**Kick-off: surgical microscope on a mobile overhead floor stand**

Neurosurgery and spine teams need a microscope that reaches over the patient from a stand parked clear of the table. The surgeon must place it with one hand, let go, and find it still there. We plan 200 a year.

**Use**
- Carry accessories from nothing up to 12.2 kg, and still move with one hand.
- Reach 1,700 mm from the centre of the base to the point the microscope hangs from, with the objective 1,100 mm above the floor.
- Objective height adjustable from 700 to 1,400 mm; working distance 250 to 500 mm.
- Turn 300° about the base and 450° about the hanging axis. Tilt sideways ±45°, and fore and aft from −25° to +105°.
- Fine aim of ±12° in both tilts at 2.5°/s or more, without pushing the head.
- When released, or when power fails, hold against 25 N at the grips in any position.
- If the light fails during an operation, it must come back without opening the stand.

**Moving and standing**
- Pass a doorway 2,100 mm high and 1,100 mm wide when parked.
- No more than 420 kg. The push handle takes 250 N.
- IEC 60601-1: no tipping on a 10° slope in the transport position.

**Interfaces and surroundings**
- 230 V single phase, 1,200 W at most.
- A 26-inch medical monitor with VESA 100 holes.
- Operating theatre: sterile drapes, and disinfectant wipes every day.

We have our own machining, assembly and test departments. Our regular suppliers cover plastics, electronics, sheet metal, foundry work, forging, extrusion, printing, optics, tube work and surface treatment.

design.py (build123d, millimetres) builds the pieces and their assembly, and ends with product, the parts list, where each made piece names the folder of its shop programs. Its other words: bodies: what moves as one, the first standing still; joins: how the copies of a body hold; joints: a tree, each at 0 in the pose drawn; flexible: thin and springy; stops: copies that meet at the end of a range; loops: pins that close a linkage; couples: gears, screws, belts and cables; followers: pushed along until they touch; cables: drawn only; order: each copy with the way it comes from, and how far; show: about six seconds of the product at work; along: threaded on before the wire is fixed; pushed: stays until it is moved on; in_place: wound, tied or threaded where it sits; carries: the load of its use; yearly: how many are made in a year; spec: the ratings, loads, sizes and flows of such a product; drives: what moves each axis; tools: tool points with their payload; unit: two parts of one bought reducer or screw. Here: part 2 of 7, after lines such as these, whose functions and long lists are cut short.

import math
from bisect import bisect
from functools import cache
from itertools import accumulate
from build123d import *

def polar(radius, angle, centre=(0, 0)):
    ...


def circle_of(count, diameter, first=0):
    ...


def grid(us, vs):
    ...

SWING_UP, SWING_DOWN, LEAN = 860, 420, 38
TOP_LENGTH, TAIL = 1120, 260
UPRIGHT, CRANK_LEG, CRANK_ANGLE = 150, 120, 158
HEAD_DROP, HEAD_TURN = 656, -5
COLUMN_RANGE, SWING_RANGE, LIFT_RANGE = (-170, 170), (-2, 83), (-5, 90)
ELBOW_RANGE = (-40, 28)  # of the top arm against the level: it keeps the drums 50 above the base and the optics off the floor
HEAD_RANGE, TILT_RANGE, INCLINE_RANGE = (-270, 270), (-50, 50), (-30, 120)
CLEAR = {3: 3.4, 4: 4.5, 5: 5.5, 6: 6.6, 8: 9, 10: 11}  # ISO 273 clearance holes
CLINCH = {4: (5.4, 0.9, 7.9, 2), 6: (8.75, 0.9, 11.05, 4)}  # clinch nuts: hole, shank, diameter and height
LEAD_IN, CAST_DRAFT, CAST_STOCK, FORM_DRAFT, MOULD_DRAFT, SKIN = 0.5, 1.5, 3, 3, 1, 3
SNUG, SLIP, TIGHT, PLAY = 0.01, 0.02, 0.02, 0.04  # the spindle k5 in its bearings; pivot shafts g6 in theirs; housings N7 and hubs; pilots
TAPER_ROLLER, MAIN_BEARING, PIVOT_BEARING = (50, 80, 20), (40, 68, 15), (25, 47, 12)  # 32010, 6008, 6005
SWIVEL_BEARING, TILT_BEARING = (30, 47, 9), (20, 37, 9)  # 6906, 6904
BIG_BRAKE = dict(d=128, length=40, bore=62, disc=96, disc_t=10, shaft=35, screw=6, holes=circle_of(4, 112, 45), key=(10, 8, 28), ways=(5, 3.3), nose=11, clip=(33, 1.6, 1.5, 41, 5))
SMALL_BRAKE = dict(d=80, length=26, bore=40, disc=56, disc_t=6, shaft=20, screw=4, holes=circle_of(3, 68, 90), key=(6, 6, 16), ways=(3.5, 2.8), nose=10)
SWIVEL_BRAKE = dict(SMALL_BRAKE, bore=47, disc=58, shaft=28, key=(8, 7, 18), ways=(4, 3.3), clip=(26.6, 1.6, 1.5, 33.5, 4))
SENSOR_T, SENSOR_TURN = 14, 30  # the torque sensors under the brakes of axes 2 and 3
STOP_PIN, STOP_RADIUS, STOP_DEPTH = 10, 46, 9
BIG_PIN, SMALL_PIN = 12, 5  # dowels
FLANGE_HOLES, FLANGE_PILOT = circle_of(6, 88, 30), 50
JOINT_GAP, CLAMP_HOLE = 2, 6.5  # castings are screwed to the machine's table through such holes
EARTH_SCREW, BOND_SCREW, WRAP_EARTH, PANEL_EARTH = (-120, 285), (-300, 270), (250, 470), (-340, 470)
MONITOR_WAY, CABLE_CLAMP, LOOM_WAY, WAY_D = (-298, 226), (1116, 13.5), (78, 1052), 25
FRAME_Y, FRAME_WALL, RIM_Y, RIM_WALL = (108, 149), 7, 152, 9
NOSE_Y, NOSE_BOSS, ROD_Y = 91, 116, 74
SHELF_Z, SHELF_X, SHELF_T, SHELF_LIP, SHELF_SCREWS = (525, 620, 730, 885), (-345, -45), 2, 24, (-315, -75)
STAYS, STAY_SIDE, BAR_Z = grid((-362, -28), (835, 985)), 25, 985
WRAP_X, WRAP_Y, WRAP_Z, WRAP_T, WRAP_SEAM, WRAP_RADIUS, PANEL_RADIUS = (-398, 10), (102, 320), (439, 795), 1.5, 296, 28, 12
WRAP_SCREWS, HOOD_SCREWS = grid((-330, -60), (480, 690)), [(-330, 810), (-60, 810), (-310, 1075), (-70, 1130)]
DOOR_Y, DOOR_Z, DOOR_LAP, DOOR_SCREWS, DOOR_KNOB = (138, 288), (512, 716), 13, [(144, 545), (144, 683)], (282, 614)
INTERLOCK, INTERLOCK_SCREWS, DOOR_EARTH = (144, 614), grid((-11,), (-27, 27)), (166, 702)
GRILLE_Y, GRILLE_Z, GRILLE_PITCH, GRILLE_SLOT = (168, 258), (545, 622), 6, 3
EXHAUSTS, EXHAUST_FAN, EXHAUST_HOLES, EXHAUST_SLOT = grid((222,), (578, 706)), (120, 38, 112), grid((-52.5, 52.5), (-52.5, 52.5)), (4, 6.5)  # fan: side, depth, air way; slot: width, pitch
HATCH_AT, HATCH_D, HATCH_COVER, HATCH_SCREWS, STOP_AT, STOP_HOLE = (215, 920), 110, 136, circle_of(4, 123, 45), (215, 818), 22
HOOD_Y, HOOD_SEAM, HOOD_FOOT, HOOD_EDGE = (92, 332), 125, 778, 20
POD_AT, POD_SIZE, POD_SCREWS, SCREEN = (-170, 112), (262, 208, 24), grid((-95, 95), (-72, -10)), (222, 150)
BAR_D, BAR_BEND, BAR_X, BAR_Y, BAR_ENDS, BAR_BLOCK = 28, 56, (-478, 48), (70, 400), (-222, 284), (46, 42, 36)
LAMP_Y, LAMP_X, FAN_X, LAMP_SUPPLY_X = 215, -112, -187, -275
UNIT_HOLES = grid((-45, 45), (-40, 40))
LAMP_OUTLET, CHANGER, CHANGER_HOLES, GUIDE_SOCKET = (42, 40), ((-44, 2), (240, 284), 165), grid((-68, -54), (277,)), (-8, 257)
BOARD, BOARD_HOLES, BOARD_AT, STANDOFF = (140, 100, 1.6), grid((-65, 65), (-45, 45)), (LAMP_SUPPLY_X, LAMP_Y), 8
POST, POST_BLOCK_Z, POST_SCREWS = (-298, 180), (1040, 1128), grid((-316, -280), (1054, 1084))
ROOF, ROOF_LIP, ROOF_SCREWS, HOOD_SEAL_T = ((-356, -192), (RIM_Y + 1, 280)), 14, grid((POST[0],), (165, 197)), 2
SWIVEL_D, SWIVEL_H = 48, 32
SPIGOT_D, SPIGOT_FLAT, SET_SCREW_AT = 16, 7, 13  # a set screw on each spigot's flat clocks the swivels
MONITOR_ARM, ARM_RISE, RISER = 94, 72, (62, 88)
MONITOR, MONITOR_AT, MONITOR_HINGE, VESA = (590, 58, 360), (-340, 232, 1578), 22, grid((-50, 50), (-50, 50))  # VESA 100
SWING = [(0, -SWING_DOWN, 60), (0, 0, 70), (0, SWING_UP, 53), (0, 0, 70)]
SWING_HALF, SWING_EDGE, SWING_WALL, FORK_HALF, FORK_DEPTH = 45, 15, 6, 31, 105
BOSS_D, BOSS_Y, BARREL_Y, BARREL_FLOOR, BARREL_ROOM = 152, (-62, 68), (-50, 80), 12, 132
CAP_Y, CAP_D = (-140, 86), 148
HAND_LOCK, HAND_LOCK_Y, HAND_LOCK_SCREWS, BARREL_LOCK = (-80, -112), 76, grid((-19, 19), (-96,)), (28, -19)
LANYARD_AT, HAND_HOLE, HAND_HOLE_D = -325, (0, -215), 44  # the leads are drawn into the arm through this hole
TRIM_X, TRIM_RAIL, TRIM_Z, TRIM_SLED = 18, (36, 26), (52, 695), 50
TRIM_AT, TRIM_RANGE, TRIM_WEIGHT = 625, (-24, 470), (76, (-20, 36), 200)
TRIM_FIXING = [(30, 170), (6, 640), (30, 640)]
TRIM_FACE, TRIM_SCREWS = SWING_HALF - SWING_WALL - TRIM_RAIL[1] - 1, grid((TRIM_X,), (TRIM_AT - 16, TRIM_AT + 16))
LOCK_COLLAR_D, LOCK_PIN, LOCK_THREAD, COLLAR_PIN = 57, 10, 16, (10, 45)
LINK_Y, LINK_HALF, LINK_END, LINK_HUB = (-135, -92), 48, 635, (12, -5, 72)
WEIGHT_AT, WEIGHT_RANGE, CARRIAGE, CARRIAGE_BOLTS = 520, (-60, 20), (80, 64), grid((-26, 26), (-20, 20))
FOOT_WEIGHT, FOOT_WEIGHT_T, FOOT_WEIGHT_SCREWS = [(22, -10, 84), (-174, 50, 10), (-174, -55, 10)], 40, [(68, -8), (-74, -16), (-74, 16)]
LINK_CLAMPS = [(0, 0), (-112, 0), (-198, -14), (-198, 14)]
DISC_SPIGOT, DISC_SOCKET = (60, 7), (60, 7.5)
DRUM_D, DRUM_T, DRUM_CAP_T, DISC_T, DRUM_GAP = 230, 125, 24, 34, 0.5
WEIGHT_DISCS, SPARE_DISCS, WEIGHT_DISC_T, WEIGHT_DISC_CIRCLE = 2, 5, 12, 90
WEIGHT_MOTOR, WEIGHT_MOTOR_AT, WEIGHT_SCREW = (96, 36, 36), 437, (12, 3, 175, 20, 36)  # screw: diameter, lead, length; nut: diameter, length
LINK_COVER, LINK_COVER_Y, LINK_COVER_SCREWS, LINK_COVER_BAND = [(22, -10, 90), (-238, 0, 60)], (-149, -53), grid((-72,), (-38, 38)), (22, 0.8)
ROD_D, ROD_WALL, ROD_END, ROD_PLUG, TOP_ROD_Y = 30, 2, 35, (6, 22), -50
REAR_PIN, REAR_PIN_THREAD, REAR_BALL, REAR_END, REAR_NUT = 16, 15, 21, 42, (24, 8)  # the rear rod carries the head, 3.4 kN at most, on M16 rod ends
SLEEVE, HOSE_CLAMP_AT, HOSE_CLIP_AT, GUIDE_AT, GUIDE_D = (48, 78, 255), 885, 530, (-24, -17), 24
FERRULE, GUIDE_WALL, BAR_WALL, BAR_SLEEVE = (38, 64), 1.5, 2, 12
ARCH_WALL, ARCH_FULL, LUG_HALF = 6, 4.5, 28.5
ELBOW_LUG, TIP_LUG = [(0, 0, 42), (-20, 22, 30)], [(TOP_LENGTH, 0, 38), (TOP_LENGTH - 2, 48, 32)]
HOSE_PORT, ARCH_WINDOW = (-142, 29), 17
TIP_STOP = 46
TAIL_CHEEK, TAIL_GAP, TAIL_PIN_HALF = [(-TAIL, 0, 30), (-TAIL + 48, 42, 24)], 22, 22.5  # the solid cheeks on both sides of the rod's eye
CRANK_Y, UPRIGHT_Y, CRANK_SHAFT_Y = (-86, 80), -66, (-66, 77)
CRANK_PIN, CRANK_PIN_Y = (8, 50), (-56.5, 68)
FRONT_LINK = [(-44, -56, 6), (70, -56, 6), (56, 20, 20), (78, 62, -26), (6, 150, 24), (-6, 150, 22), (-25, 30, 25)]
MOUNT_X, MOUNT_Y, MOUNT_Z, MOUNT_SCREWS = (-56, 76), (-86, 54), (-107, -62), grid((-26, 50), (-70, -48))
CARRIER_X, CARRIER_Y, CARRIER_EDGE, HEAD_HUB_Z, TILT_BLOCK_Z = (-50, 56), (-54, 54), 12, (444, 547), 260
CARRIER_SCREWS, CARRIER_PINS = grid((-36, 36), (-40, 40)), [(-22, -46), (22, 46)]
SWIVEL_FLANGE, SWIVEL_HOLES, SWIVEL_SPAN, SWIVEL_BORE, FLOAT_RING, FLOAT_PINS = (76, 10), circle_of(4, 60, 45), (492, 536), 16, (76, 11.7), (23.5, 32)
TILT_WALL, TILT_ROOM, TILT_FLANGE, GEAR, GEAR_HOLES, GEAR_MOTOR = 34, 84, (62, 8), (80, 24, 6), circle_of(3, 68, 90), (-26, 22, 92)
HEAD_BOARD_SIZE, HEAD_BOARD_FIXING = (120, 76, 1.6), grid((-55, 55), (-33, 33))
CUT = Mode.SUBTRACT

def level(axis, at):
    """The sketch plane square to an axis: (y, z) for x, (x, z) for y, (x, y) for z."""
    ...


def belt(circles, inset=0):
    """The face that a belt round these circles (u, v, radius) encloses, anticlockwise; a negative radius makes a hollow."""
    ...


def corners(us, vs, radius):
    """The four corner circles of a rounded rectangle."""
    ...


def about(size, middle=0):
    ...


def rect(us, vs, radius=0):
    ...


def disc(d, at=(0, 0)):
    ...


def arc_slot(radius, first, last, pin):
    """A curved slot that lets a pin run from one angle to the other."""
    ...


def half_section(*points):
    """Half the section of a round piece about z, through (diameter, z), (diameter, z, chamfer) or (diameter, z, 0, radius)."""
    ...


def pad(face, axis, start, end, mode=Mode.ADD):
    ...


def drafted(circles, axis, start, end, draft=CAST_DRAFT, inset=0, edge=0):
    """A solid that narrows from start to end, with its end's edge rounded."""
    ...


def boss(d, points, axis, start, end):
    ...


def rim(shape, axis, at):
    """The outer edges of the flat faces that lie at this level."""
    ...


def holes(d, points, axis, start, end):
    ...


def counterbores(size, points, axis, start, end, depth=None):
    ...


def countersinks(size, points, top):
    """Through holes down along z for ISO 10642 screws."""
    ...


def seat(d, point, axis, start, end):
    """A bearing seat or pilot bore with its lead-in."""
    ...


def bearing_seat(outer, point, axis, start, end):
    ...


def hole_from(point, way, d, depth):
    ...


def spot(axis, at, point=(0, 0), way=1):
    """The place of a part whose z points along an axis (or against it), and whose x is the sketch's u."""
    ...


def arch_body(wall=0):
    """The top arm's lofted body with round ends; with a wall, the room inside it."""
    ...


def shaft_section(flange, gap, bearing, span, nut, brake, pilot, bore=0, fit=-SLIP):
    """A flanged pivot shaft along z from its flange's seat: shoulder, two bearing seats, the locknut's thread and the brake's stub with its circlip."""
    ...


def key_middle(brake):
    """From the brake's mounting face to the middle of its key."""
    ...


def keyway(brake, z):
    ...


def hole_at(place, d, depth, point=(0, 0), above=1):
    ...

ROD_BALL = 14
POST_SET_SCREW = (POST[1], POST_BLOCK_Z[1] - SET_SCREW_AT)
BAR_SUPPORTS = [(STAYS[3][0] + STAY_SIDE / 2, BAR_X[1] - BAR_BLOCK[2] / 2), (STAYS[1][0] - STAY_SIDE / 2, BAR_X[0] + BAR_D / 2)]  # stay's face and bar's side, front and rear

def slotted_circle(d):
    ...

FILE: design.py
def make_service_cover():
    """Gives the way to the board's plugs and fuses, and lets cool air in over the board, the 24 V supply and the computer"""
    with BuildPart() as part:
        pad(disc(HATCH_COVER), "z", 0, WRAP_T)
        pad(Sketch(slotted_circle(HATCH_D - 20)), "z", 0, WRAP_T, CUT)
        holes(4, HATCH_SCREWS, "z", 0, WRAP_T)
    return part.part


SCREEN_POCKET = corners(about(SCREEN[0] + 1.2), about(SCREEN[1] + 1.2, -6), 3)


def touch_pod_skin():
    width, height, depth = POD_SIZE
    with BuildPart() as part:
        add(drafted(corners(about(width), about(height), 14), "z", 0, depth, 10, edge=4))
        add(drafted(SCREEN_POCKET, "z", depth, depth - 12, MOULD_DRAFT), mode=CUT)
    return part.part


def make_touch_pod():
    """The frame of the touch panel, with its slots for cooling."""
    width, height, depth = POD_SIZE
    floor = depth - 12 - SKIN
    with BuildPart() as part:
        add(touch_pod_skin())
        room = drafted(corners(about(width), about(height), 14), "z", 0, depth - SKIN, 10, SKIN) - drafted(SCREEN_POCKET, "z", depth, floor, MOULD_DRAFT, -SKIN)
        add(room, mode=CUT)
        add([drafted([(*point, 3.7)], "z", floor, 0, MOULD_DRAFT) for point in POD_SCREWS])
        pad(rect(about(SCREEN[0] - 56), about(SCREEN[1] - 20, -6), 6), "z", floor, floor + SKIN, CUT)
        holes(2.8, POD_SCREWS, "z", 0, floor)
        for u in (-45, 45):
            pad(rect(about(56, u), about(6, height / 2 - 17), 2.5), "z", depth, depth - SKIN, CUT)
    return part.part


def channel(us, vs, t, radius):
    """The section of a sheet bent to a U, whose legs point from vs[0] to vs[1]."""
    way = math.copysign(1, vs[1] - vs[0])
    reach = vs[1] + way * 3 * (radius + t)
    return (rect(us, sorted((vs[0], reach)), radius + t) - rect((us[0] + t, us[1] - t), sorted((vs[0] + way * t, reach - way * t)), radius)) & rect(us, sorted(vs))


def grille(low):
    return [belt([(GRILLE_Y[0], low + GRILLE_PITCH * k, GRILLE_SLOT / 2), (GRILLE_Y[1], low + GRILLE_PITCH * k, GRILLE_SLOT / 2)]) for k in range(11)]


def make_column_wrap():
    with BuildPart() as part:
        pad(channel(WRAP_X, (WRAP_Y[0], WRAP_SEAM - 0.4), WRAP_T, WRAP_RADIUS), "z", *WRAP_Z)
        pad(rect((DOOR_Y[0] + DOOR_LAP, DOOR_Y[1] - DOOR_LAP), (DOOR_Z[0] + 6, DOOR_Z[1] - 6), 4), "x", WRAP_X[1], WRAP_X[1] - WRAP_T, CUT)
        holes(5.4, DOOR_SCREWS + [DOOR_KNOB], "x", WRAP_X[1], WRAP_X[1] - WRAP_T)
        holes(6.5, [INTERLOCK], "x", WRAP_X[1], WRAP_X[1] - WRAP_T)
        holes(8, LAMP_LIGHTS, "x", WRAP_X[1], WRAP_X[1] - WRAP_T)
        holes(5.5, WRAP_SCREWS, "y", WRAP_Y[0], WRAP_Y[0] + WRAP_T)
        pad(Sketch([Pos(*at) * slot for at in EXHAUSTS for slot in slotted_circle(EXHAUST_FAN[2])]), "x", WRAP_X[0], WRAP_X[0] + WRAP_T, CUT)  # the fans blow out here
        holes(CLEAR[4], EXHAUST_SCREWS, "x", WRAP_X[0], WRAP_X[0] + WRAP_T)
        holes(CLEAR[4], [WRAP_EARTH], "x", WRAP_X[0], WRAP_X[0] + WRAP_T)
    return part.part


LAMP_LIGHTS = grid((152, 200), (DOOR_Z[1] + 16,))
EXHAUST_SCREWS = [(y + u, z + v) for y, z in EXHAUSTS for u, v in EXHAUST_HOLES]
PANEL_SCREW_X = (-333, -57)
PANEL_SCREWS = [(x, z - SHELF_LIP + 9) for z in SHELF_Z[::2] for x in PANEL_SCREW_X]


def make_column_panel():
    """Ends under the hood's foot, so that it comes off alone. Two screws then free each shelf, from the bottom up; the computer's drops clear of the hood and follows the lamps' out."""
    with BuildPart() as part:
        pad(channel(WRAP_X, (WRAP_Y[1], WRAP_SEAM + 0.4), WRAP_T, PANEL_RADIUS), "z", WRAP_Z[0], HOOD_FOOT - 1)
        holes(5.5, PANEL_SCREWS, "y", WRAP_Y[1], WRAP_Y[1] - WRAP_T)
        holes(12, [PANEL_SOCKET], "y", WRAP_Y[1], WRAP_Y[1] - WRAP_T)
        vents = [belt([(x + GRILLE_PITCH * k, z + v, GRILLE_SLOT / 2) for v in about(PANEL_VENT)]) for x, z in PANEL_VENTS for k in range(-2, 3)]
        pad(Sketch(vents), "y", WRAP_Y[1], WRAP_Y[1] - WRAP_T, CUT)
        holes(CLEAR[4], [PANEL_EARTH], "y", WRAP_Y[1], WRAP_Y[1] - WRAP_T)
    return part.part


PANEL_SOCKET, PANEL_VENTS, PANEL_VENT = (-204, 578), grid((-345,), (545, 640)), 32


def make_lamp_door():
    with BuildPart() as part:
        pad(rect(DOOR_Y, DOOR_Z, 4), "x", 0, WRAP_T)
        pad(Sketch(grille(GRILLE_Z[0]) + grille(GRILLE_Z[1])), "x", 0, WRAP_T, CUT)
        holes(CLEAR[4], DOOR_SCREWS + [DOOR_KNOB], "x", 0, WRAP_T)
        holes(4.2, [INTERLOCK, DOOR_EARTH], "x", 0, WRAP_T)  # flush standoffs: one works the interlock, one takes the earth lead
    return part.part


SHELF_Y = (RIM_Y, WRAP_Y[1] - WRAP_T)
shifted = lambda points, u, v: [(u + a, v + b) for a, b in points]


def make_shelf():
    """One hole pattern takes a lamp with its fan and supply, the computer, or the 24 V supply with the board"""
    with BuildPart() as part:
        pad(channel(SHELF_Y, (0, -SHELF_LIP), SHELF_T, SHELF_T), "x", *SHELF_X)
        lip = grid(SHELF_SCREWS, (9 - SHELF_LIP,))
        holes(CLEAR[5], lip, "y", SHELF_Y[0], SHELF_Y[0] + SHELF_T)
        holes(10, lip, "y", SHELF_Y[1], SHELF_Y[1] - SHELF_T)  # the driver reaches the shelf's screws through these
        holes(CLINCH[4][0], grid(PANEL_SCREW_X, (9 - SHELF_LIP,)), "y", SHELF_Y[1], SHELF_Y[1] - SHELF_T)
        holes(CLEAR[4], shifted(UNIT_HOLES, LAMP_X, LAMP_Y) + shifted(UNIT_HOLES, LAMP_SUPPLY_X, LAMP_Y) + FAN_HOLES + CHANGER_HOLES, "z", 0, -SHELF_T)
        holes(4.2, shifted(BOARD_HOLES, *BOARD_AT), "z", 0, -SHELF_T)
        pad(rect((SHELF_X[0] + 30, SHELF_X[1] - 30), about(22, 296), 8), "z", 0, -SHELF_T, CUT)
    return part.part


FAN_HOLES = grid((FAN_X,), about(40, LAMP_Y))
STAY_LENGTH = HOOD_Y[1] - SKIN - RIM_Y


def make_stay():
    """Carries the hood and the push bar"""
    with BuildPart() as part:
        pad(rect(about(STAY_SIDE), about(STAY_SIDE)), "y", 0, STAY_LENGTH)
        holes(8, [(0, 0)], "y", 0, 22)
        holes(5, [(0, 0)], "y", STAY_LENGTH, STAY_LENGTH - 14)
        holes(8, [(BAR_ENDS[1] - RIM_Y, 0)], "x", *about(STAY_SIDE))
    return part.part


BAR_SOCKET = 14
BAR_PATH = [(BAR_X[1], BAR_ENDS[1] + BAR_BLOCK[0] / 2 - BAR_SOCKET + 8), (BAR_X[1], BAR_Y[1]), (BAR_X[0], BAR_Y[1]), (BAR_X[0], BAR_Y[0]), (BAR_ENDS[0] - BAR_BLOCK[0] / 2 + BAR_SOCKET - 8, BAR_Y[0])]


def make_push_bar():
    with BuildPart() as part:
        with BuildLine():
            FilletPolyline(*BAR_PATH, radius=BAR_BEND)
        with BuildSketch(Plane((*BAR_PATH[0], 0), z_dir=(0, 1, 0))):
            Circle(BAR_D / 2)
            Circle(BAR_D / 2 - BAR_WALL, mode=CUT)
        sweep()
        holes(BAR_SLEEVE + 0.1, [(BAR_ENDS[1], 0)], "x", *about(BAR_D + 2, BAR_X[0]))
    return part.part


def make_bar_block():
    """The bar leaves along x; z is the screw's axis."""
    length, width, height = BAR_BLOCK
    with BuildPart() as part:
        pad(rect(about(length, 8), about(width), 9), "z", 0, height)
        fillet(rim(part.part, "z", height), 3)
        counterbores(8, [(0, 0)], "z", height, 0)
        holes(BAR_D + 0.1, [(0, height / 2)], "x", length / 2 + 8, length / 2 + 8 - BAR_SOCKET)
    return part.part


def bush(outer, bore, length):
    with BuildPart() as part:
        revolve(half_section((bore, 0), (outer, 0, 0.3), (outer, length, 0.3), (bore, length)), Axis.Z)
    return part.part


def make_front_bar_spacer():
    return bush(22, CLEAR[8], abs(BAR_SUPPORTS[0][1] - BAR_SUPPORTS[0][0]))


def make_rear_bar_spacer():
    return bush(22, CLEAR[8], abs(BAR_SUPPORTS[1][1] - BAR_SUPPORTS[1][0]))


def bare_board(size, fixing):
    with BuildPart() as part:
        pad(rect(about(size[0]), about(size[1])), "z", 0, size[2])
        holes(3.2, fixing, "z", 0, size[2])
    return part.part


def make_board():
    """In the column: fuses, the stop relay, the brakes' relay, three brake switches, three motor bridges and the lamps' control"""
    return bare_board(BOARD, BOARD_HOLES)


def make_optics_board():
    """Three brake switches, seven motor bridges and the grips' inputs"""
    return bare_board(HEAD_BOARD_SIZE, HEAD_BOARD_FIXING)


# ---------------------------------------------------------------- Monitor arm
def make_post_block():
    """Carries the first swivel under the hood"""
    with BuildPart() as part:
        pad(rect(about(64, POST[0]), POST_BLOCK_Z, 4), "y", RIM_Y, 2 * POST[1] - RIM_Y)
        counterbores(8, POST_SCREWS, "y", 2 * POST[1] - RIM_Y, RIM_Y)
        holes(4, [(MONITOR_WAY[0] + CABLE_CLAMP[1], CABLE_CLAMP[0])], "y", 2 * POST[1] - RIM_Y, 2 * POST[1] - RIM_Y - 10)
        holes(SPIGOT_D, [POST], "z", POST_BLOCK_Z[1], POST_BLOCK_Z[1] - 26)
        holes(6, [POST_SET_SCREW], "x", POST[0] - 32, POST[0])
        holes(4, ROOF_SCREWS, "z", POST_BLOCK_Z[0], POST_BLOCK_Z[0] + 12)
    return part.part


def make_drip_roof():
    """Hangs under the post block and sheds beside the drive board whatever gets past the hood's seal"""
    with BuildPart() as part:
        pad(channel(ROOF[0], (0, -ROOF_LIP), WRAP_T, WRAP_T), "y", *ROOF[1])
        holes(CLEAR[4], ROOF_SCREWS, "z", 0, -WRAP_T)
    return part.part


def make_hood_seal():
    """Lies on the hood's ledge and grips the monitor's swivel and cable"""
    way = (0, MONITOR_WAY[1] - POST[1])
    with BuildPart() as part:
        pad(rect(about(58), (-33, way[1] + 14), 12), "z", 0, HOOD_SEAL_T)
        holes(SWIVEL_D - 0.6, [(0, 0)], "z", 0, HOOD_SEAL_T)
        holes(7.6, [way], "z", 0, HOOD_SEAL_T)
    return part.part


def make_monitor_arm():
    with BuildPart() as part:
        pad(belt([(-MONITOR_ARM - 22, 18, 18), (28, 13, 13), (26, 24, 14), (-MONITOR_ARM + 26, ARM_RISE - 30, 30), (-MONITOR_ARM - 27, ARM_RISE - 13, 13)]), "y", -36, 36)
        fillet(rim(part.part, "y", -36) + rim(part.part, "y", 36), 10)
        holes(SPIGOT_D, [(0, 0)], "z", 0, 26)
        holes(SPIGOT_D, [(-MONITOR_ARM, 0)], "z", ARM_RISE, ARM_RISE - 26)
        holes(6, ARM_SET_SCREWS, "y", 36, 0)
    return part.part


def make_riser():
    d, length = RISER
    with BuildPart() as part:
        revolve(half_section((0, 0), (d, 0, 2), (d, length, 2), (0, length)), Axis.Z)
        holes(SPIGOT_D, [(0, 0)], "z", 0, 26)
        holes(8, RISER_SCREWS, "z", length, length - 24)
        holes(6, [(0, SET_SCREW_AT)], "y", d / 2, 0)
    return part.part


RISER_SCREWS = grid((-18, 8), (0,))
ARM_SET_SCREWS = [(0, SET_SCREW_AT), (-MONITOR_ARM, ARM_RISE - SET_SCREW_AT)]
RISER_AT = (POST[0] - MONITOR_ARM, POST[1], POST_BLOCK_Z[1] + 2 * SWIVEL_H + ARM_RISE)
MAST_AT = (MONITOR_AT[0] - RISER_AT[0], MONITOR_AT[2] - RISER_AT[2] - RISER[1])
MAST_HALF, MAST_FOOT, MAST_SCREWS = 18, 42, grid((0,), (-22, 22))


def make_monitor_mast():
    x, z = MAST_AT
    with BuildPart() as part:
        pad(belt([(-92, 14, 14), (x + 14, 12, 12), (x + 12, z + 28, 14), (x - 12, z + 28, 14), (x - 38, MAST_FOOT + 12, -12), (-94, MAST_FOOT - 12, 12)]), "y", -MAST_HALF, MAST_HALF)
        fillet(rim(part.part, "y", -MAST_HALF), 6)
        holes(CLEAR[8], RISER_SCREWS, "z", MAST_FOOT + 1, 0)
        counterbores(6, shifted(MAST_SCREWS, x, z), "y", -MAST_HALF, MAST_HALF)
    return part.part


# ---------------------------------------------------------------- Swing arm: z runs up the arm from the fulcrum, x to its front
FOOT_AT, ELBOW_AT = (0, -SWING_DOWN), (0, SWING_UP)
LOOM_WINDOWS, BRAKE_WAY = (-130, SWING_UP - FORK_DEPTH - 38), (-66, 0)


def both_ways(circles, half, inset=0, edge=0):
    return drafted(circles, "y", 0, -half, inset=inset, edge=edge) + drafted(circles, "y", 0, half, inset=inset, edge=edge)


def swing_casting(stock=0):
    with BuildPart() as part:
        add(both_ways(SWING, SWING_HALF, edge=SWING_EDGE))
        for centre, faces in (((0, 0), BOSS_Y), (FOOT_AT, BARREL_Y)):
            for y in faces:
                boss(BOSS_D, [centre], "y", 0, y + math.copysign(stock, y))
        add(drafted(corners(about(60), (HAND_LOCK[1] - 2, -60), 8), "y", SWING_HALF - 2, SWING_HALF + 2 + stock))
    return part.part


def swing_core(prints=0):
    """The room in the arm, the fork's slot, the looms' windows and the brake's room in the barrel."""
    with BuildPart() as part:
        add(both_ways(SWING, SWING_HALF - SWING_WALL, SWING_WALL, SWING_EDGE - SWING_WALL))
        pad(rect(about(200), (SWING_UP - FORK_DEPTH - 4, SWING_UP + 80)), "y", -60, 60, CUT)
        holes(BOSS_D - 12, [FOOT_AT], "y", -60, 60)
        pad(disc(BOSS_D - 12, FOOT_AT), "y", BARREL_Y[0] + 14, BARREL_FLOOR - 18)
        pad(Pos(*FOOT_AT) * Rot(0, 0, BARREL_LOCK[0]) * rect((0, BOSS_D / 2), about(28)), "y", BARREL_Y[0], 0, CUT)
        holes(88, [(0, 0), FOOT_AT], "y", -60, 60)
        holes(20, BIG_BRAKE["holes"], "y", -60, -34)
        pad(rect(about(124 + 2 * prints), (SWING_UP - FORK_DEPTH, SWING_UP + 60 + prints)), "y", -FORK_HALF, FORK_HALF)
        pad(rect(about(TRIM_WEIGHT[0] + 6), about(2 * FORK_HALF - 1), 4), "z", *about(20, SWING_UP - FORK_DEPTH))
        for z in LOOM_WINDOWS:
            pad(rect(about(40), about(44, z), 12), "x", -40, -76 - prints)
        pad(disc(BARREL_ROOM - 6, FOOT_AT), "y", BARREL_FLOOR + 3, BARREL_Y[1] + 3 + prints)
        pad(rect(about(36), (50 - SWING_DOWN, 85 - SWING_DOWN)), "y", BARREL_FLOOR + 4, SWING_HALF - SWING_WALL - 3)
    return part.part


def radial(centre, angle, y, radius):
    """A place on a boss whose z points outward from its axis."""
    u, v = polar(1, angle)
    return Location(Plane((centre[0] + radius * u, y, centre[1] + radius * v), (0, 1, 0), (u, 0, v)))


BARREL_LOCK_PLACE = radial(FOOT_AT, *BARREL_LOCK, BOSS_D / 2)
BARREL_CAP_PLACES = [radial(FOOT_AT, a, BARREL_Y[1] - 4, BOSS_D / 2 - 1.9) for a in (170, 290)]
FULCRUM_CAP_PLACES = [radial((0, 0), a, BOSS_Y[0] - SENSOR_T - BIG_BRAKE["length"] / 2, CAP_D / 2 - 0.55) for a in (180, 270)]


def make_swing_arm():
    _, outer, width = MAIN_BEARING
    with BuildPart() as part:
        add(swing_casting())
        add(swing_core(), mode=CUT)
        holes(BARREL_ROOM, [FOOT_AT], "y", BARREL_FLOOR, BARREL_Y[1])
        for centre, (near, far) in (((0, 0), BOSS_Y), (FOOT_AT, (BARREL_Y[0], BARREL_FLOOR))):
            holes(outer - 8, [centre], "y", near, far)
            bearing_seat(outer, centre, "y", near, near + width)
            bearing_seat(outer, centre, "y", far, far - width)
        holes(PIVOT_BEARING[1] - 6, [ELBOW_AT], "y", -SWING_HALF, SWING_HALF)
        for way in (-1, 1):
            bearing_seat(PIVOT_BEARING[1], ELBOW_AT, "y", way * SWING_HALF, way * (SWING_HALF - PIVOT_BEARING[2]))
        holes(6, BIG_BRAKE["holes"], "y", BOSS_Y[0], BOSS_Y[0] + 16)
        holes(9, [BRAKE_WAY], "y", BOSS_Y[0], -8)
        add(spot("y", -8, BRAKE_WAY) * Solid.make_cone(4.5, 0, 2.7), mode=CUT)
        holes(6, shifted(BIG_BRAKE["holes"], *FOOT_AT), "y", BARREL_FLOOR, BARREL_FLOOR - 16)
        pad(arc_slot(STOP_RADIUS, SWING_RANGE[0] - LEAN, SWING_RANGE[1] - LEAN, STOP_PIN), "y", BOSS_Y[1], BOSS_Y[1] - STOP_DEPTH, CUT)
        pad(Pos(*FOOT_AT) * arc_slot(STOP_RADIUS, 180 + LIFT_RANGE[0] - LEAN, 180 + LIFT_RANGE[1] - LEAN, STOP_PIN), "y", BARREL_Y[0], BARREL_Y[0] + STOP_DEPTH, CUT)
        holes(5, HAND_LOCK_SCREWS, "y", SWING_HALF + 2, SWING_HALF - SWING_WALL - 1)
        holes(CLEAR[5], TRIM_FIXING, "y", SWING_HALF, SWING_HALF - SWING_WALL - 1)
        holes(HAND_HOLE_D, [HAND_HOLE], "y", -SWING_HALF, SWING_WALL - SWING_HALF)
        hole_at(BARREL_LOCK_PLACE, LOCK_THREAD, 24)
        hole_at(BARREL_LOCK_PLACE, LOCK_PIN + 0.2, 48)
        for place in BARREL_CAP_PLACES:
            hole_at(place, 4, 10)
    return part.part


FULCRUM_FLANGE, FOOT_FLANGE = (CAP_D, NOSE_Y - BOSS_Y[1] - JOINT_GAP), (112, BARREL_Y[0] - JOINT_GAP - LINK_Y[1])
FULCRUM_BRAKE, FOOT_BRAKE = NOSE_Y - BOSS_Y[0], BARREL_FLOOR - LINK_Y[1]


def pivot_shaft(flange, span, pin_angle):
    with BuildPart() as part:
        revolve(shaft_section(flange, JOINT_GAP, MAIN_BEARING, span, SENSOR_T, BIG_BRAKE, FLANGE_PILOT), Axis.Z)
        holes(8, FLANGE_HOLES, "z", 0, 20)
        holes(STOP_PIN, [polar(STOP_RADIUS, pin_angle)], "z", flange[1], flange[1] - 15)
        keyway(BIG_BRAKE, flange[1] + JOINT_GAP + span + SENSOR_T + key_middle(BIG_BRAKE))
    return part.part


def make_fulcrum_shaft():
    """The hand lock drops into its flange when the swing arm stands upright or is parked."""
    with BuildPart() as part:
        add(pivot_shaft(FULCRUM_FLANGE, BOSS_Y[1] - BOSS_Y[0], 0))
        for angle in (270, 270 + LEAN):
            hole_from((*polar(CAP_D / 2, angle), NOSE_Y - HAND_LOCK_Y), (*polar(-1, angle), 0), 8.5, 12)
    return part.part


COLLAR_LENGTH, COLLAR_TURN = BARREL_FLOOR - BARREL_Y[0] - 2 * MAIN_BEARING[2], -BARREL_LOCK[0] - LEAN
COLLAR_BORE = MAIN_BEARING[0] + 0.05
MAIN_RING_FACE = 48  # bears on the inner ring of a 6008


def make_foot_shaft():
    """A cross pin ties the lock collar to it"""
    with BuildPart() as part:
        add(pivot_shaft(FOOT_FLANGE, BARREL_FLOOR - BARREL_Y[0], 180))
        hole_from((*polar(MAIN_BEARING[0] / 2, COLLAR_TURN), BARREL_LOCK[1] - LINK_Y[1]), (*polar(-1, COLLAR_TURN), 0), COLLAR_PIN[0], MAIN_BEARING[0])
    return part.part


def make_lock_collar():
    """Spaces the foot's inner rings and fills the barrel's bore, so that the hand lock's pin is loaded in shear. The pin drops in when the arms are parked or at a right angle"""
    bore, length, radius = COLLAR_BORE, COLLAR_LENGTH, LOCK_COLLAR_D / 2
    with BuildPart() as part:
        revolve(half_section((bore, 0), (MAIN_RING_FACE, 0), (MAIN_RING_FACE, 1), (LOCK_COLLAR_D, 1, LEAD_IN), (LOCK_COLLAR_D, length - 1, LEAD_IN), (MAIN_RING_FACE, length - 1), (MAIN_RING_FACE, length), (bore, length)), Axis.Z)
        for d, angle in ((LOCK_PIN + 0.2, 0), (LOCK_PIN + 0.2, LEAN), (COLLAR_PIN[0], 180)):
            hole_from((*polar(radius, angle), length / 2), (*polar(-1, angle), 0), d, 10)
    return part.part


def make_fulcrum_spacer():
    """Lies between the inner rings, so that the locknut doesn't load the balls"""
    return bush(MAIN_RING_FACE, MAIN_BEARING[0] + 0.1, BOSS_Y[1] - BOSS_Y[0] - 2 * MAIN_BEARING[2])


CAP_LENGTH, CAP_SCREW_Z = BOSS_Y[0] - CAP_Y[0] - 0.5, SENSOR_T + BIG_BRAKE["length"] / 2 - 0.5


def fulcrum_cap_skin():
    return drafted([(0, 0, CAP_D / 2)], "z", 0, CAP_LENGTH, MOULD_DRAFT, edge=9)


def fulcrum_cap_moulding():
    """Pairs of ribs bear on the brake beside the screws."""
    with BuildPart() as part:
        add(fulcrum_cap_skin())
        ribs = [drafted(corners((BIG_BRAKE["d"] / 2 - 0.38, CAP_D), about(2.9, y), 1.2), "z", CAP_LENGTH, 1, 0.55) for y in (-5.5, 5.5)]
        room = drafted([(0, 0, CAP_D / 2)], "z", 0, CAP_LENGTH - SKIN, MOULD_DRAFT, SKIN, 9 - SKIN)
        add(room - [Rot(0, 0, angle) * rib for angle in (0, 90, 180, 270) for rib in ribs], mode=CUT)
    return part.part


def make_fulcrum_cap():
    with BuildPart() as part:
        add(fulcrum_cap_moulding())
        for angle in (180, 270):
            hole_at(Rot(0, 0, angle) * Pos(CAP_D / 2, 0, CAP_SCREW_Z) * Rot(0, 90, 0), CLEAR[4], 6)
    return part.part


def make_barrel_cap():
    length, spigot = CAP_Y[1] - BARREL_Y[1], BARREL_ROOM - 0.4
    with BuildPart() as part:
        revolve(half_section((spigot, -7.5, 1), (spigot, 0), (CAP_D - 1, 0), (CAP_D - 1, length, 0, 5), (0, length), (0, length - SKIN), (spigot - 14, length - SKIN, 0, 3), (spigot - 14, -7.5)), Axis.Z)
        for angle in (170, 290):
            hole_at(Rot(0, 0, -angle) * Pos(spigot / 2, 0, -4) * Rot(0, 90, 0), 2.8, 11)
    return part.part


def make_lock_block():
    with BuildPart() as part:
        pad(rect(about(54), HAND_LOCK[::-1], 6), "y", SWING_HALF + 2, HAND_LOCK_Y + 12)
        fillet(rim(part.part, "y", HAND_LOCK_Y + 12), 3)
        counterbores(5, HAND_LOCK_SCREWS, "y", HAND_LOCK_Y + 12, SWING_HALF + 2, 18)
        holes(12, [(0, HAND_LOCK_Y)], "z", HAND_LOCK[1], HAND_LOCK[1] + 20)
        holes(8.5, [(0, HAND_LOCK_Y)], "z", *HAND_LOCK)
    return part.part


def make_trim_weight():
    """Its rebate passes over the axis that moves it"""
    width, (near, far), length = TRIM_WEIGHT
    with BuildPart() as part:
        pad(rect(about(width), about(length, TRIM_AT)), "y", near, far)
        fillet(rim(part.part, "y", near), 4)
        pad(rect((TRIM_X - TRIM_RAIL[0] / 2 - 1.5, width), about(length, TRIM_AT)), "y", TRIM_FACE, far, CUT)
        counterbores(6, TRIM_SCREWS, "y", near, TRIM_FACE, 8)
    return part.part


# ---------------------------------------------------------------- Lower link and counterweight: the origin is the foot's axis
LINK_MIDDLE = sum(LINK_Y) / 2
SLOT_X = [end + travel for end, travel in zip(about(CARRIAGE[0], -WEIGHT_AT), WEIGHT_RANGE)]
MOTOR_SCREWS = grid((-WEIGHT_MOTOR_AT + 14, -WEIGHT_MOTOR_AT + WEIGHT_MOTOR[0] - 14), (-25, 25))
MOTOR_EARS = (-2, 4)
STUD_SCREWS = shifted(grid((-15, 15), (-15, 15)), -TAIL, 0)


LINK_PARTING = LINK_Y[0] + 7


def link_casting():
    near, far = LINK_Y[0] - CAST_STOCK, LINK_Y[1] + CAST_STOCK
    outline = [LINK_HUB, (-90, LINK_HALF + 40, -40), (20 - LINK_END, LINK_HALF - 20, 20), (20 - LINK_END, 20 - LINK_HALF, 20), (-90, -LINK_HALF - 40, -40)]
    with BuildPart() as part:
        add([drafted(outline, "y", LINK_PARTING, near, edge=7), drafted(outline, "y", LINK_PARTING, far)])
        add([drafted(corners(SLOT_X, about(CARRIAGE[1]), 9), "y", LINK_PARTING, y, -CAST_DRAFT, CAST_STOCK) for y in (near, far)], mode=CUT)
        for recess in (corners((-TAIL + 40, -90), about(64), 10), [(0, 0, 20)]):
            add([drafted(recess, "y", near, LINK_PARTING - 1, 2, edge=3), drafted(recess, "y", far, LINK_PARTING + 11, 2, edge=4)], mode=CUT)
    return part.part


def make_lower_link():
    """Iron: with the drums it balances the head about the foot and about the fulcrum."""
    near, far = LINK_Y
    floor = LINK_MIDDLE - WEIGHT_MOTOR[1] / 2
    with BuildPart() as part:
        add(link_casting())
        split(bisect_by=level("y", near), keep=Keep.BOTTOM)
        split(bisect_by=level("y", far), keep=Keep.TOP)
        pad(rect(SLOT_X, about(CARRIAGE[1]), 8.5), "y", near, far, CUT)
        motor = (-WEIGHT_MOTOR_AT - 9, -WEIGHT_MOTOR_AT + WEIGHT_MOTOR[0] + 9)
        pad(rect(motor, about(68), 8.5), "y", far, LINK_MIDDLE + MOTOR_EARS[0], CUT)  # the gearmotor's pocket
        pad(rect(motor, about(WEIGHT_MOTOR[1] + 1), 8.5), "y", far, floor - 0.5, CUT)
        pad(rect((SLOT_X[1] - 10, -WEIGHT_MOTOR_AT), about(26)), "y", far, LINK_MIDDLE - 13, CUT)
        holes(5, MOTOR_SCREWS, "y", LINK_MIDDLE + MOTOR_EARS[0], near + 5)
        seat(FLANGE_PILOT, (0, 0), "y", far, far - 8)
        counterbores(8, FLANGE_HOLES, "y", near, far)
        counterbores(8, STUD_SCREWS + FOOT_WEIGHT_SCREWS, "y", near, far)
        holes(4, LINK_COVER_SCREWS, "y", near, near + 12)
        holes(CLAMP_HOLE, LINK_CLAMPS, "y", near, far)
    return part.part


def make_foot_weight():
    """Fills the link's cover. Lying round the foot's axis, it balances the upper swing arm and the trim weight about the fulcrum"""
    near, far = LINK_Y[1], LINK_Y[1] + FOOT_WEIGHT_T
    with BuildPart() as part:
        pad(belt(FOOT_WEIGHT), "y", near, far)
        holes(FOOT_FLANGE[0] + 3, [(0, 0)], "y", near, far)
        holes(8, FOOT_WEIGHT_SCREWS, "y", near, near + 20)
    return part.part


STUD_LENGTH = -REAR_BALL / 2 - LINK_Y[1]


def make_rod_stud():
    """Reaches from the lower link to the plane of the rear rod, whose lower eye is clamped on its journal"""
    d, end = REAR_PIN - PLAY, STUD_LENGTH + REAR_BALL - 0.3
    with BuildPart() as part:
        revolve(half_section((0, 0), (60, 0, LEAD_IN), (60, 22), (28, STUD_LENGTH - 22), (28, STUD_LENGTH - 7), (21, STUD_LENGTH), (d, STUD_LENGTH), (d, end, LEAD_IN), (0, end)), Axis.Z)
        holes(8, shifted(STUD_SCREWS, TAIL, 0), "z", 0, 20)
        holes(8, [(0, 0)], "z", end, end - REAR_PIN_THREAD)
    return part.part


def link_cover_skin():
    near, far = LINK_COVER_Y
    with BuildPart() as part:
        add(drafted(LINK_COVER, "y", far, near, MOULD_DRAFT, edge=12))
        add(drafted(LINK_COVER, "y", far, far - LINK_COVER_BAND[0], MOULD_DRAFT, -LINK_COVER_BAND[1]))
        add([drafted([(*point, 4.6)], "y", near, LINK_Y[0] - SKIN, MOULD_DRAFT) for point in LINK_COVER_SCREWS], mode=CUT)
    return part.part


def make_link_cover():
    near, far = LINK_COVER_Y
    with BuildPart() as part:
        add(link_cover_skin())
        room = drafted(LINK_COVER, "y", far, near + SKIN, MOULD_DRAFT, SKIN, 12 - SKIN)
        add(room - [drafted([(*point, 7.2)], "y", near + 1, LINK_Y[0], MOULD_DRAFT) for point in LINK_COVER_SCREWS], mode=CUT)
        add(drafted(corners((-330, -TAIL), about(160), 5), "y", far, LINK_Y[0] - 1, MOULD_DRAFT), mode=CUT)
        holes(CLEAR[4], LINK_COVER_SCREWS, "y", LINK_Y[0] - SKIN, LINK_Y[0])
    return part.part


CARRIAGE_Y = (LINK_Y[0] - DRUM_GAP, LINK_Y[1] + DRUM_GAP)

DISC_SCREWS = circle_of(2, WEIGHT_DISC_CIRCLE)


def make_carriage():
    """Bronze, sliding in the link's slot"""
    with BuildPart() as part:
        pad(rect(about(CARRIAGE[0]), about(CARRIAGE[1] - 0.1), 9), "y", *CARRIAGE_Y)
        holes(CLEAR[10], CARRIAGE_BOLTS, "y", *CARRIAGE_Y)
        holes(WEIGHT_SCREW[0] + 2, [(LINK_MIDDLE, 0)], "x", *about(CARRIAGE[0]))
        holes(WEIGHT_SCREW[3], [(LINK_MIDDLE, 0)], "x", CARRIAGE[0] / 2, CARRIAGE[0] / 2 - WEIGHT_SCREW[4] - 8)
    return part.part


def disc_spigot(face, bore):
    d, high = DISC_SPIGOT
    return (d - 0.2, face), (d - 0.2, face + high, 1), (bore, face + high)


def disc_socket():
    d, deep = DISC_SOCKET
    return (DISC_BORE, deep), (d, deep), (d, 0)


def make_drum():
    with BuildPart() as part:
        revolve(half_section((0, 0), (DRUM_D, 0, 2), (DRUM_D, DRUM_T, 0.3), *disc_spigot(DRUM_T, 0)), Axis.Z)
        holes(10, CARRIAGE_BOLTS, "z", 0, 28)
        holes(6, DISC_SCREWS, "z", DRUM_T, DRUM_T - 12)
    return part.part


def make_weight_disc():
    """Screwed to the one below it, and tapped for the next, which lies a quarter turn on"""
    with BuildPart() as part:
        revolve(half_section(*disc_socket(), (DRUM_D, 0, 0.3), (DRUM_D, WEIGHT_DISC_T, 0.3), *disc_spigot(WEIGHT_DISC_T, DISC_BORE)), Axis.Z)
        countersinks(6, DISC_SCREWS, WEIGHT_DISC_T)
        holes(6, circle_of(2, WEIGHT_DISC_CIRCLE, 90), "z", 0, WEIGHT_DISC_T)
    return part.part


def make_drum_cap():
    with BuildPart() as part:
        revolve(half_section(*disc_socket(), (DRUM_D, 0, 0.3), (DRUM_D, DRUM_CAP_T, 0, 14), (DISC_BORE, DRUM_CAP_T)), Axis.Z)
        countersinks(6, DISC_SCREWS, DRUM_CAP_T)
    return part.part


DISC_RECESS, DISC_BORE = (200, 1.5), 20


def make_inner_drum():
    with BuildPart() as part:
        floor = DISC_T - DISC_RECESS[1]
        revolve(half_section((DISC_BORE, 0), (DRUM_D, 0, 2), (DRUM_D, DISC_T, 0, 10), (DISC_RECESS[0], DISC_T), (DISC_RECESS[0], floor), (DISC_BORE, floor)), Axis.Z)
        countersinks(10, CARRIAGE_BOLTS, floor)
    return part.part


def make_drum_cover():
    with BuildPart() as part:
        pad(disc(DISC_RECESS[0] - 1.5), "z", 0, DISC_RECESS[1])
    return part.part


# ---------------------------------------------------------------- Rods: z runs from one pin to the other
def tube(d, wall, start, end):
    with BuildPart() as part:
        pad(disc(d) - disc(d - 2 * wall), "z", start, end)
    return part.part


def rod(length, end=ROD_END):
    return tube(ROD_D, ROD_WALL, end + ROD_PLUG[0], length - end - ROD_PLUG[0])


def make_rear_rod():
    return rod(SWING_UP + SWING_DOWN, REAR_END)


def make_top_rod():
    return rod(TOP_LENGTH)


def make_anchor_rod():
    return rod(SWING_UP)


def threaded_plug(d):
    collar, spigot = ROD_PLUG
    bore = ROD_D - 2 * ROD_WALL - 0.1
    with BuildPart() as part:
        revolve(half_section((0, 0), (ROD_D, 0, 2), (ROD_D, collar), (bore, collar), (bore, collar + spigot, 1), (0, collar + spigot)), Axis.Z)
        holes(d, [(0, 0)], "z", 0, collar + spigot)
    return part.part


def make_rod_plug():
    return threaded_plug(10)


def make_rear_plug():
    return threaded_plug(REAR_PIN)


def make_rod_sleeve():
    return tube(SLEEVE[0], (SLEEVE[0] - ROD_D) / 2, *SLEEVE[1:])


def make_rod_ferrule():
    return bush(FERRULE[0], ROD_D + 0.2, FERRULE[1])


def make_guide_tube():
    return tube(GUIDE_D, GUIDE_WALL, HOSE_CLIP_AT - 10, HOSE_CLAMP_AT + 20)


def rod_clamp(length, wall):
    """A slit collar on the rear rod with an eye for the guide tube; a screw draws the slit shut."""
    with BuildPart() as part:
        pad(belt([(0, 0, ROD_D / 2 + wall), (*GUIDE_AT, GUIDE_D / 2 + wall)]), "z", *about(length))
        fillet(rim(part.part, "z", length / 2) + rim(part.part, "z", -length / 2), wall / 2)
        if wall > 2 * SKIN:
            pad(belt([(0, 0, ROD_D / 2 + wall), (*GUIDE_AT, GUIDE_D / 2 + wall)], 2.5) - disc(ROD_D + 5) - disc(GUIDE_D + 5, GUIDE_AT) - rect(about(16), (0, 50)), "z", *about(length - 10), CUT)
            holes(4, [polar(ROD_D / 2 + wall / 2, angle) for angle in (0, 150)], "z", -length / 2, 0)  # let the powder out
        pad(rect(about(16), (ROD_D / 2, ROD_D / 2 + wall + 11), 2), "z", *about(min(length - 6, 30)))
        holes(ROD_D + 0.1, [(0, 0)], "z", *about(length))
        holes(GUIDE_D + 0.2, [GUIDE_AT], "z", *about(length))
        pad(rect(about(2), (0, 50)), "z", *about(length), CUT)
        holes(CLEAR[4], [(ROD_D / 2 + wall + 5, 0)], "x", -8, 8)
    return part.part


def make_hose_clamp():
    return rod_clamp(104, 11)


def make_hose_clip():
    return rod_clamp(20, 4)


# ---------------------------------------------------------------- Top arm, crank and front link
TAIL_AT, TIP_AT = (-TAIL, 0), (TOP_LENGTH, 0)


@cache
def top_casting():
    with BuildPart() as part:
        add(arch_body())
        add([both_ways(lug, LUG_HALF + 0.5) for lug in (ELBOW_LUG, TIP_LUG)])
    return part.part


def top_core(prints=0):
    """The room in the arch, open below for the rear rod, the looms and the head's cables."""
    with BuildPart() as part:
        add(arch_body(ARCH_WALL))
        for lug in (ELBOW_LUG, TIP_LUG):
            pad(belt(lug, 3), "y", -40, 40, CUT)
        for xs, zs in (((-312 - prints, -196), (-40 - prints, -8)), ((-168, -76), (-30 - prints, 20)), ((TOP_LENGTH - 96, TOP_LENGTH - 42), (30 - prints, 90))):
            pad(rect(xs, about(2 * ARCH_WINDOW), 8), "z", *zs)
        for way in (-1, 1):
            add(drafted(TAIL_CHEEK, "y", way * 30, way * TAIL_GAP / 2, 30, -8), mode=CUT)
    return part.part


def make_top_arm():
    _, outer, width = PIVOT_BEARING
    with BuildPart() as part:
        add(top_casting())
        add(top_core(), mode=CUT)
        for centre in ((0, 0), TIP_AT):
            holes(outer - 6, [centre], "y", -40, 40)
            for way in (-1, 1):
                bearing_seat(outer, centre, "y", way * (LUG_HALF + 0.5), way * (LUG_HALF - width))
        holes(REAR_PIN, [TAIL_AT], "y", -40, 40)
        for way in (-1, 1):
            holes(25, [TAIL_AT], "y", way * 40, way * TAIL_PIN_HALF)
        holes(40, [HOSE_PORT], "y", -40, -12)
        holes(BIG_PIN, [(TOP_LENGTH, TIP_STOP)], "y", -LUG_HALF - 0.5, 14.5 - LUG_HALF)  # the pin that stops the arm's rise and fall
    return part.part


def make_tail_pin():
    """Carries the rear rod's upper eye in double shear. Its end screw seats on the pin and doesn't draw the cheeks together"""
    d, length = REAR_PIN - PLAY, 2 * TAIL_PIN_HALF + 0.2
    with BuildPart() as part:
        revolve(half_section((0, -3), (24, -3, LEAD_IN), (24, 0), (d, 0), (d, length, LEAD_IN), (0, length)), Axis.Z)
        holes(8, [(0, 0)], "z", length, length - REAR_PIN_THREAD)
    return part.part


RING_FACE = 31  # bears on the inner ring of a 6005


def make_pivot_spacer():
    return bush(RING_FACE, PIVOT_BEARING[0] + 0.1, SWING_HALF - PIVOT_BEARING[2] - LUG_HALF)


def make_tip_spacer():
    """Lies between the inner rings, so that the pin's screw doesn't load the balls"""
    return bush(RING_FACE, PIVOT_BEARING[0] + 0.1, 2 * (LUG_HALF - PIVOT_BEARING[2]))


def make_crank_shaft():
    """Ties the crank's two legs together; a cross pin in each end carries their torque. It slides through its four bearings, which retaining compound holds"""
    length = CRANK_SHAFT_Y[1] - CRANK_SHAFT_Y[0]
    with BuildPart() as part:
        d = PIVOT_BEARING[0] - PLAY
        revolve(half_section((0, 0), (d, 0, LEAD_IN), (d, length, LEAD_IN), (0, length)), Axis.Z)
        holes(CRANK_PIN[0], [(0, y - CRANK_SHAFT_Y[0]) for y in CRANK_PIN_Y], "x", *about(PIVOT_BEARING[0] + 2))
    return part.part


def crank_hub(face, floor):
    """The ring face and the bore of a leg."""
    pad(disc(RING_FACE), "y", face, face + math.copysign(3, face))
    holes(PIVOT_BEARING[0], [(0, 0)], "y", face, floor)


def rod_boss(point, start, face):
    pad(disc(18, point), "y", start, face)


def make_crank():
    near, ball = CRANK_Y[0], TOP_ROD_Y - ROD_BALL / 2
    with BuildPart() as part:
        pad(belt([(0, 0, 42), (0, UPRIGHT, 23)]), "y", near, UPRIGHT_Y)
        fillet(rim(part.part, "y", near), 8)
        pad(disc(72), "y", UPRIGHT_Y, -SWING_HALF - JOINT_GAP)
        rod_boss((0, UPRIGHT), UPRIGHT_Y, ball)
        crank_hub(-SWING_HALF, CRANK_SHAFT_Y[0])
        holes(CRANK_PIN[0], [(CRANK_PIN_Y[0], 0)], "x", -40, 40)
        counterbores(10, [(0, UPRIGHT)], "y", near, ball)
    return part.part


def make_crank_leg():
    """Lies behind the swing arm"""
    near, end, ball = SWING_HALF + JOINT_GAP, polar(CRANK_LEG, CRANK_ANGLE), ROD_Y - ROD_BALL / 2
    with BuildPart() as part:
        pad(belt([(0, 0, 30), (*end, 16)]), "y", near, near + 10)
        pad(disc(52), "y", near, CRANK_Y[1])
        rod_boss(end, near, ball)
        crank_hub(SWING_HALF, CRANK_SHAFT_Y[1])
        holes(CRANK_PIN[0], [(CRANK_PIN_Y[1], 0)], "x", -40, 40)
        holes(10, [end], "y", near, ball)
    return part.part


TIP_PIN_END = -58


def make_tip_pin():
    d, length = PIVOT_BEARING[0], LUG_HALF - TIP_PIN_END - 0.3
    with BuildPart() as part:
        revolve(half_section((0, -6), (54, -6, 2), (54, -2), (RING_FACE, -2), (RING_FACE, 0), (d - SLIP, 0), (d - SLIP, length, LEAD_IN), (0, length)), Axis.Z)
        holes(8, [(0, 0)], "z", length, length - 22)
    return part.part


def make_front_link():
    near, far, ball = CRANK_Y[0], -LUG_HALF - 3, TOP_ROD_Y - ROD_BALL / 2
    with BuildPart() as part:
        pad(belt(FRONT_LINK), "y", near, far)
        fillet(rim(part.part, "y", near), 5)
        pad(rect(about(200), (TIP_STOP + 14, 200)), "y", UPRIGHT_Y, far, CUT)
        pad(arc_slot(TIP_STOP, 90 + ELBOW_RANGE[0], 90 + ELBOW_RANGE[1], BIG_PIN), "y", far, far - STOP_DEPTH, CUT)
        rod_boss((0, UPRIGHT), UPRIGHT_Y, ball)
        crank_hub(-LUG_HALF, TIP_PIN_END)
        counterbores(8, [(0, 0)], "y", near, TIP_PIN_END)
        counterbores(10, [(0, UPRIGHT)], "y", near, ball)
        holes(8, MOUNT_SCREWS, "z", MOUNT_Z[1], MOUNT_Z[1] + 20)
    return part.part


MOUNT_HOLES = [tuple((Rot(0, 0, HEAD_TURN) * Pos(*p)).position)[:2] for p in SWIVEL_HOLES]


def make_head_mount():
    low, high = MOUNT_Z
    with BuildPart() as part:
        pad(rect(MOUNT_X, MOUNT_Y, 16), "z", low, high)
        fillet(rim(part.part, "z", low), 5)
        seat(SWIVEL_FLANGE[0], (0, 0), "z", low, low + SWIVEL_FLANGE[1])
        pad(belt([(0, 0, 8), (-42, 0, 8)]), "z", high, low + 14, CUT)  # way of the head's cables
        holes(20, [(0, 0)], "z", low, high)
        counterbores(8, MOUNT_SCREWS, "z", low, high)
        counterbores(6, MOUNT_HOLES, "z", high, low)
    return part.part


# ---------------------------------------------------------------- Head carrier
SWIVEL_TOP = HEAD_DROP + MOUNT_Z[0] + SWIVEL_FLANGE[1]
FLOAT_PIN = 5


def make_swivel_shaft():
    """Hollow for the light guide, the head's loom and the video lead"""
    with BuildPart() as part:
        revolve(shaft_section(SWIVEL_FLANGE, SWIVEL_TOP - SWIVEL_FLANGE[1] - SWIVEL_SPAN[1], SWIVEL_BEARING, SWIVEL_SPAN[1] - SWIVEL_SPAN[0], 0, SWIVEL_BRAKE, 0, SWIVEL_BORE), Axis.Z)
        chamfer([e for e in part.edges().filter_by(GeomType.CIRCLE) if abs(2 * e.radius - SWIVEL_BORE) < 0.01], LEAD_IN)
        holes(6, SWIVEL_HOLES, "z", 0, SWIVEL_FLANGE[1])
        holes(FLOAT_PIN, [(FLOAT_PINS[0], 0)], "z", 0, SWIVEL_FLANGE[1])
        keyway(SWIVEL_BRAKE, SWIVEL_TOP - SWIVEL_SPAN[0] + key_middle(SWIVEL_BRAKE))
    return part.part


SWIVEL_RING_FACE = 35  # bears on the inner ring of a 6906


def make_swivel_spacer():
    """Lies between the inner rings, so that the locknut doesn't load the balls"""
    return bush(SWIVEL_RING_FACE, SWIVEL_BEARING[0] + 0.1, SWIVEL_SPAN[1] - SWIVEL_SPAN[0] - 2 * SWIVEL_BEARING[2])


def make_stop_ring():
    """Floats between a pin of the shaft and a pin of the hub, which makes one and a half turns"""
    with BuildPart() as part:
        pad(disc(FLOAT_RING[0]), "z", 0, FLOAT_RING[1])
        holes(SWIVEL_RING_FACE + 0.1, [(0, 0)], "z", 0, FLOAT_RING[1])
        for radius in FLOAT_PINS:
            pad(arc_slot(radius, HEAD_RANGE[0] / 2, HEAD_RANGE[1] / 2, FLOAT_PIN), "z", 0, FLOAT_RING[1], CUT)
    return part.part


def make_head_hub():
    (low, high), (first, last), (_, outer, width) = HEAD_HUB_Z, SWIVEL_SPAN, SWIVEL_BEARING
    with BuildPart() as part:
        pad(rect(CARRIER_X, CARRIER_Y, CARRIER_EDGE), "z", low, high)
        holes(FLOAT_RING[0] + 2, [(0, 0)], "z", high, last + 1)
        holes(TILT_ROOM + 2, [(0, 0)], "z", low, first)
        holes(outer - 6, [(0, 0)], "z", first, last)
        bearing_seat(outer, (0, 0), "z", last + 1, last - width)
        bearing_seat(outer, (0, 0), "z", first, first + width)
        holes(FLOAT_PIN, [(FLOAT_PINS[1], 0)], "z", last + 1, last - 9)
        holes(4, [(u, -v) for u, v in SMALL_BRAKE["holes"]], "z", first, first + 12)
        counterbores(6, CARRIER_SCREWS, "z", high, low, 43)
        holes(SMALL_PIN, CARRIER_PINS, "z", low, low + 9)
    return part.part
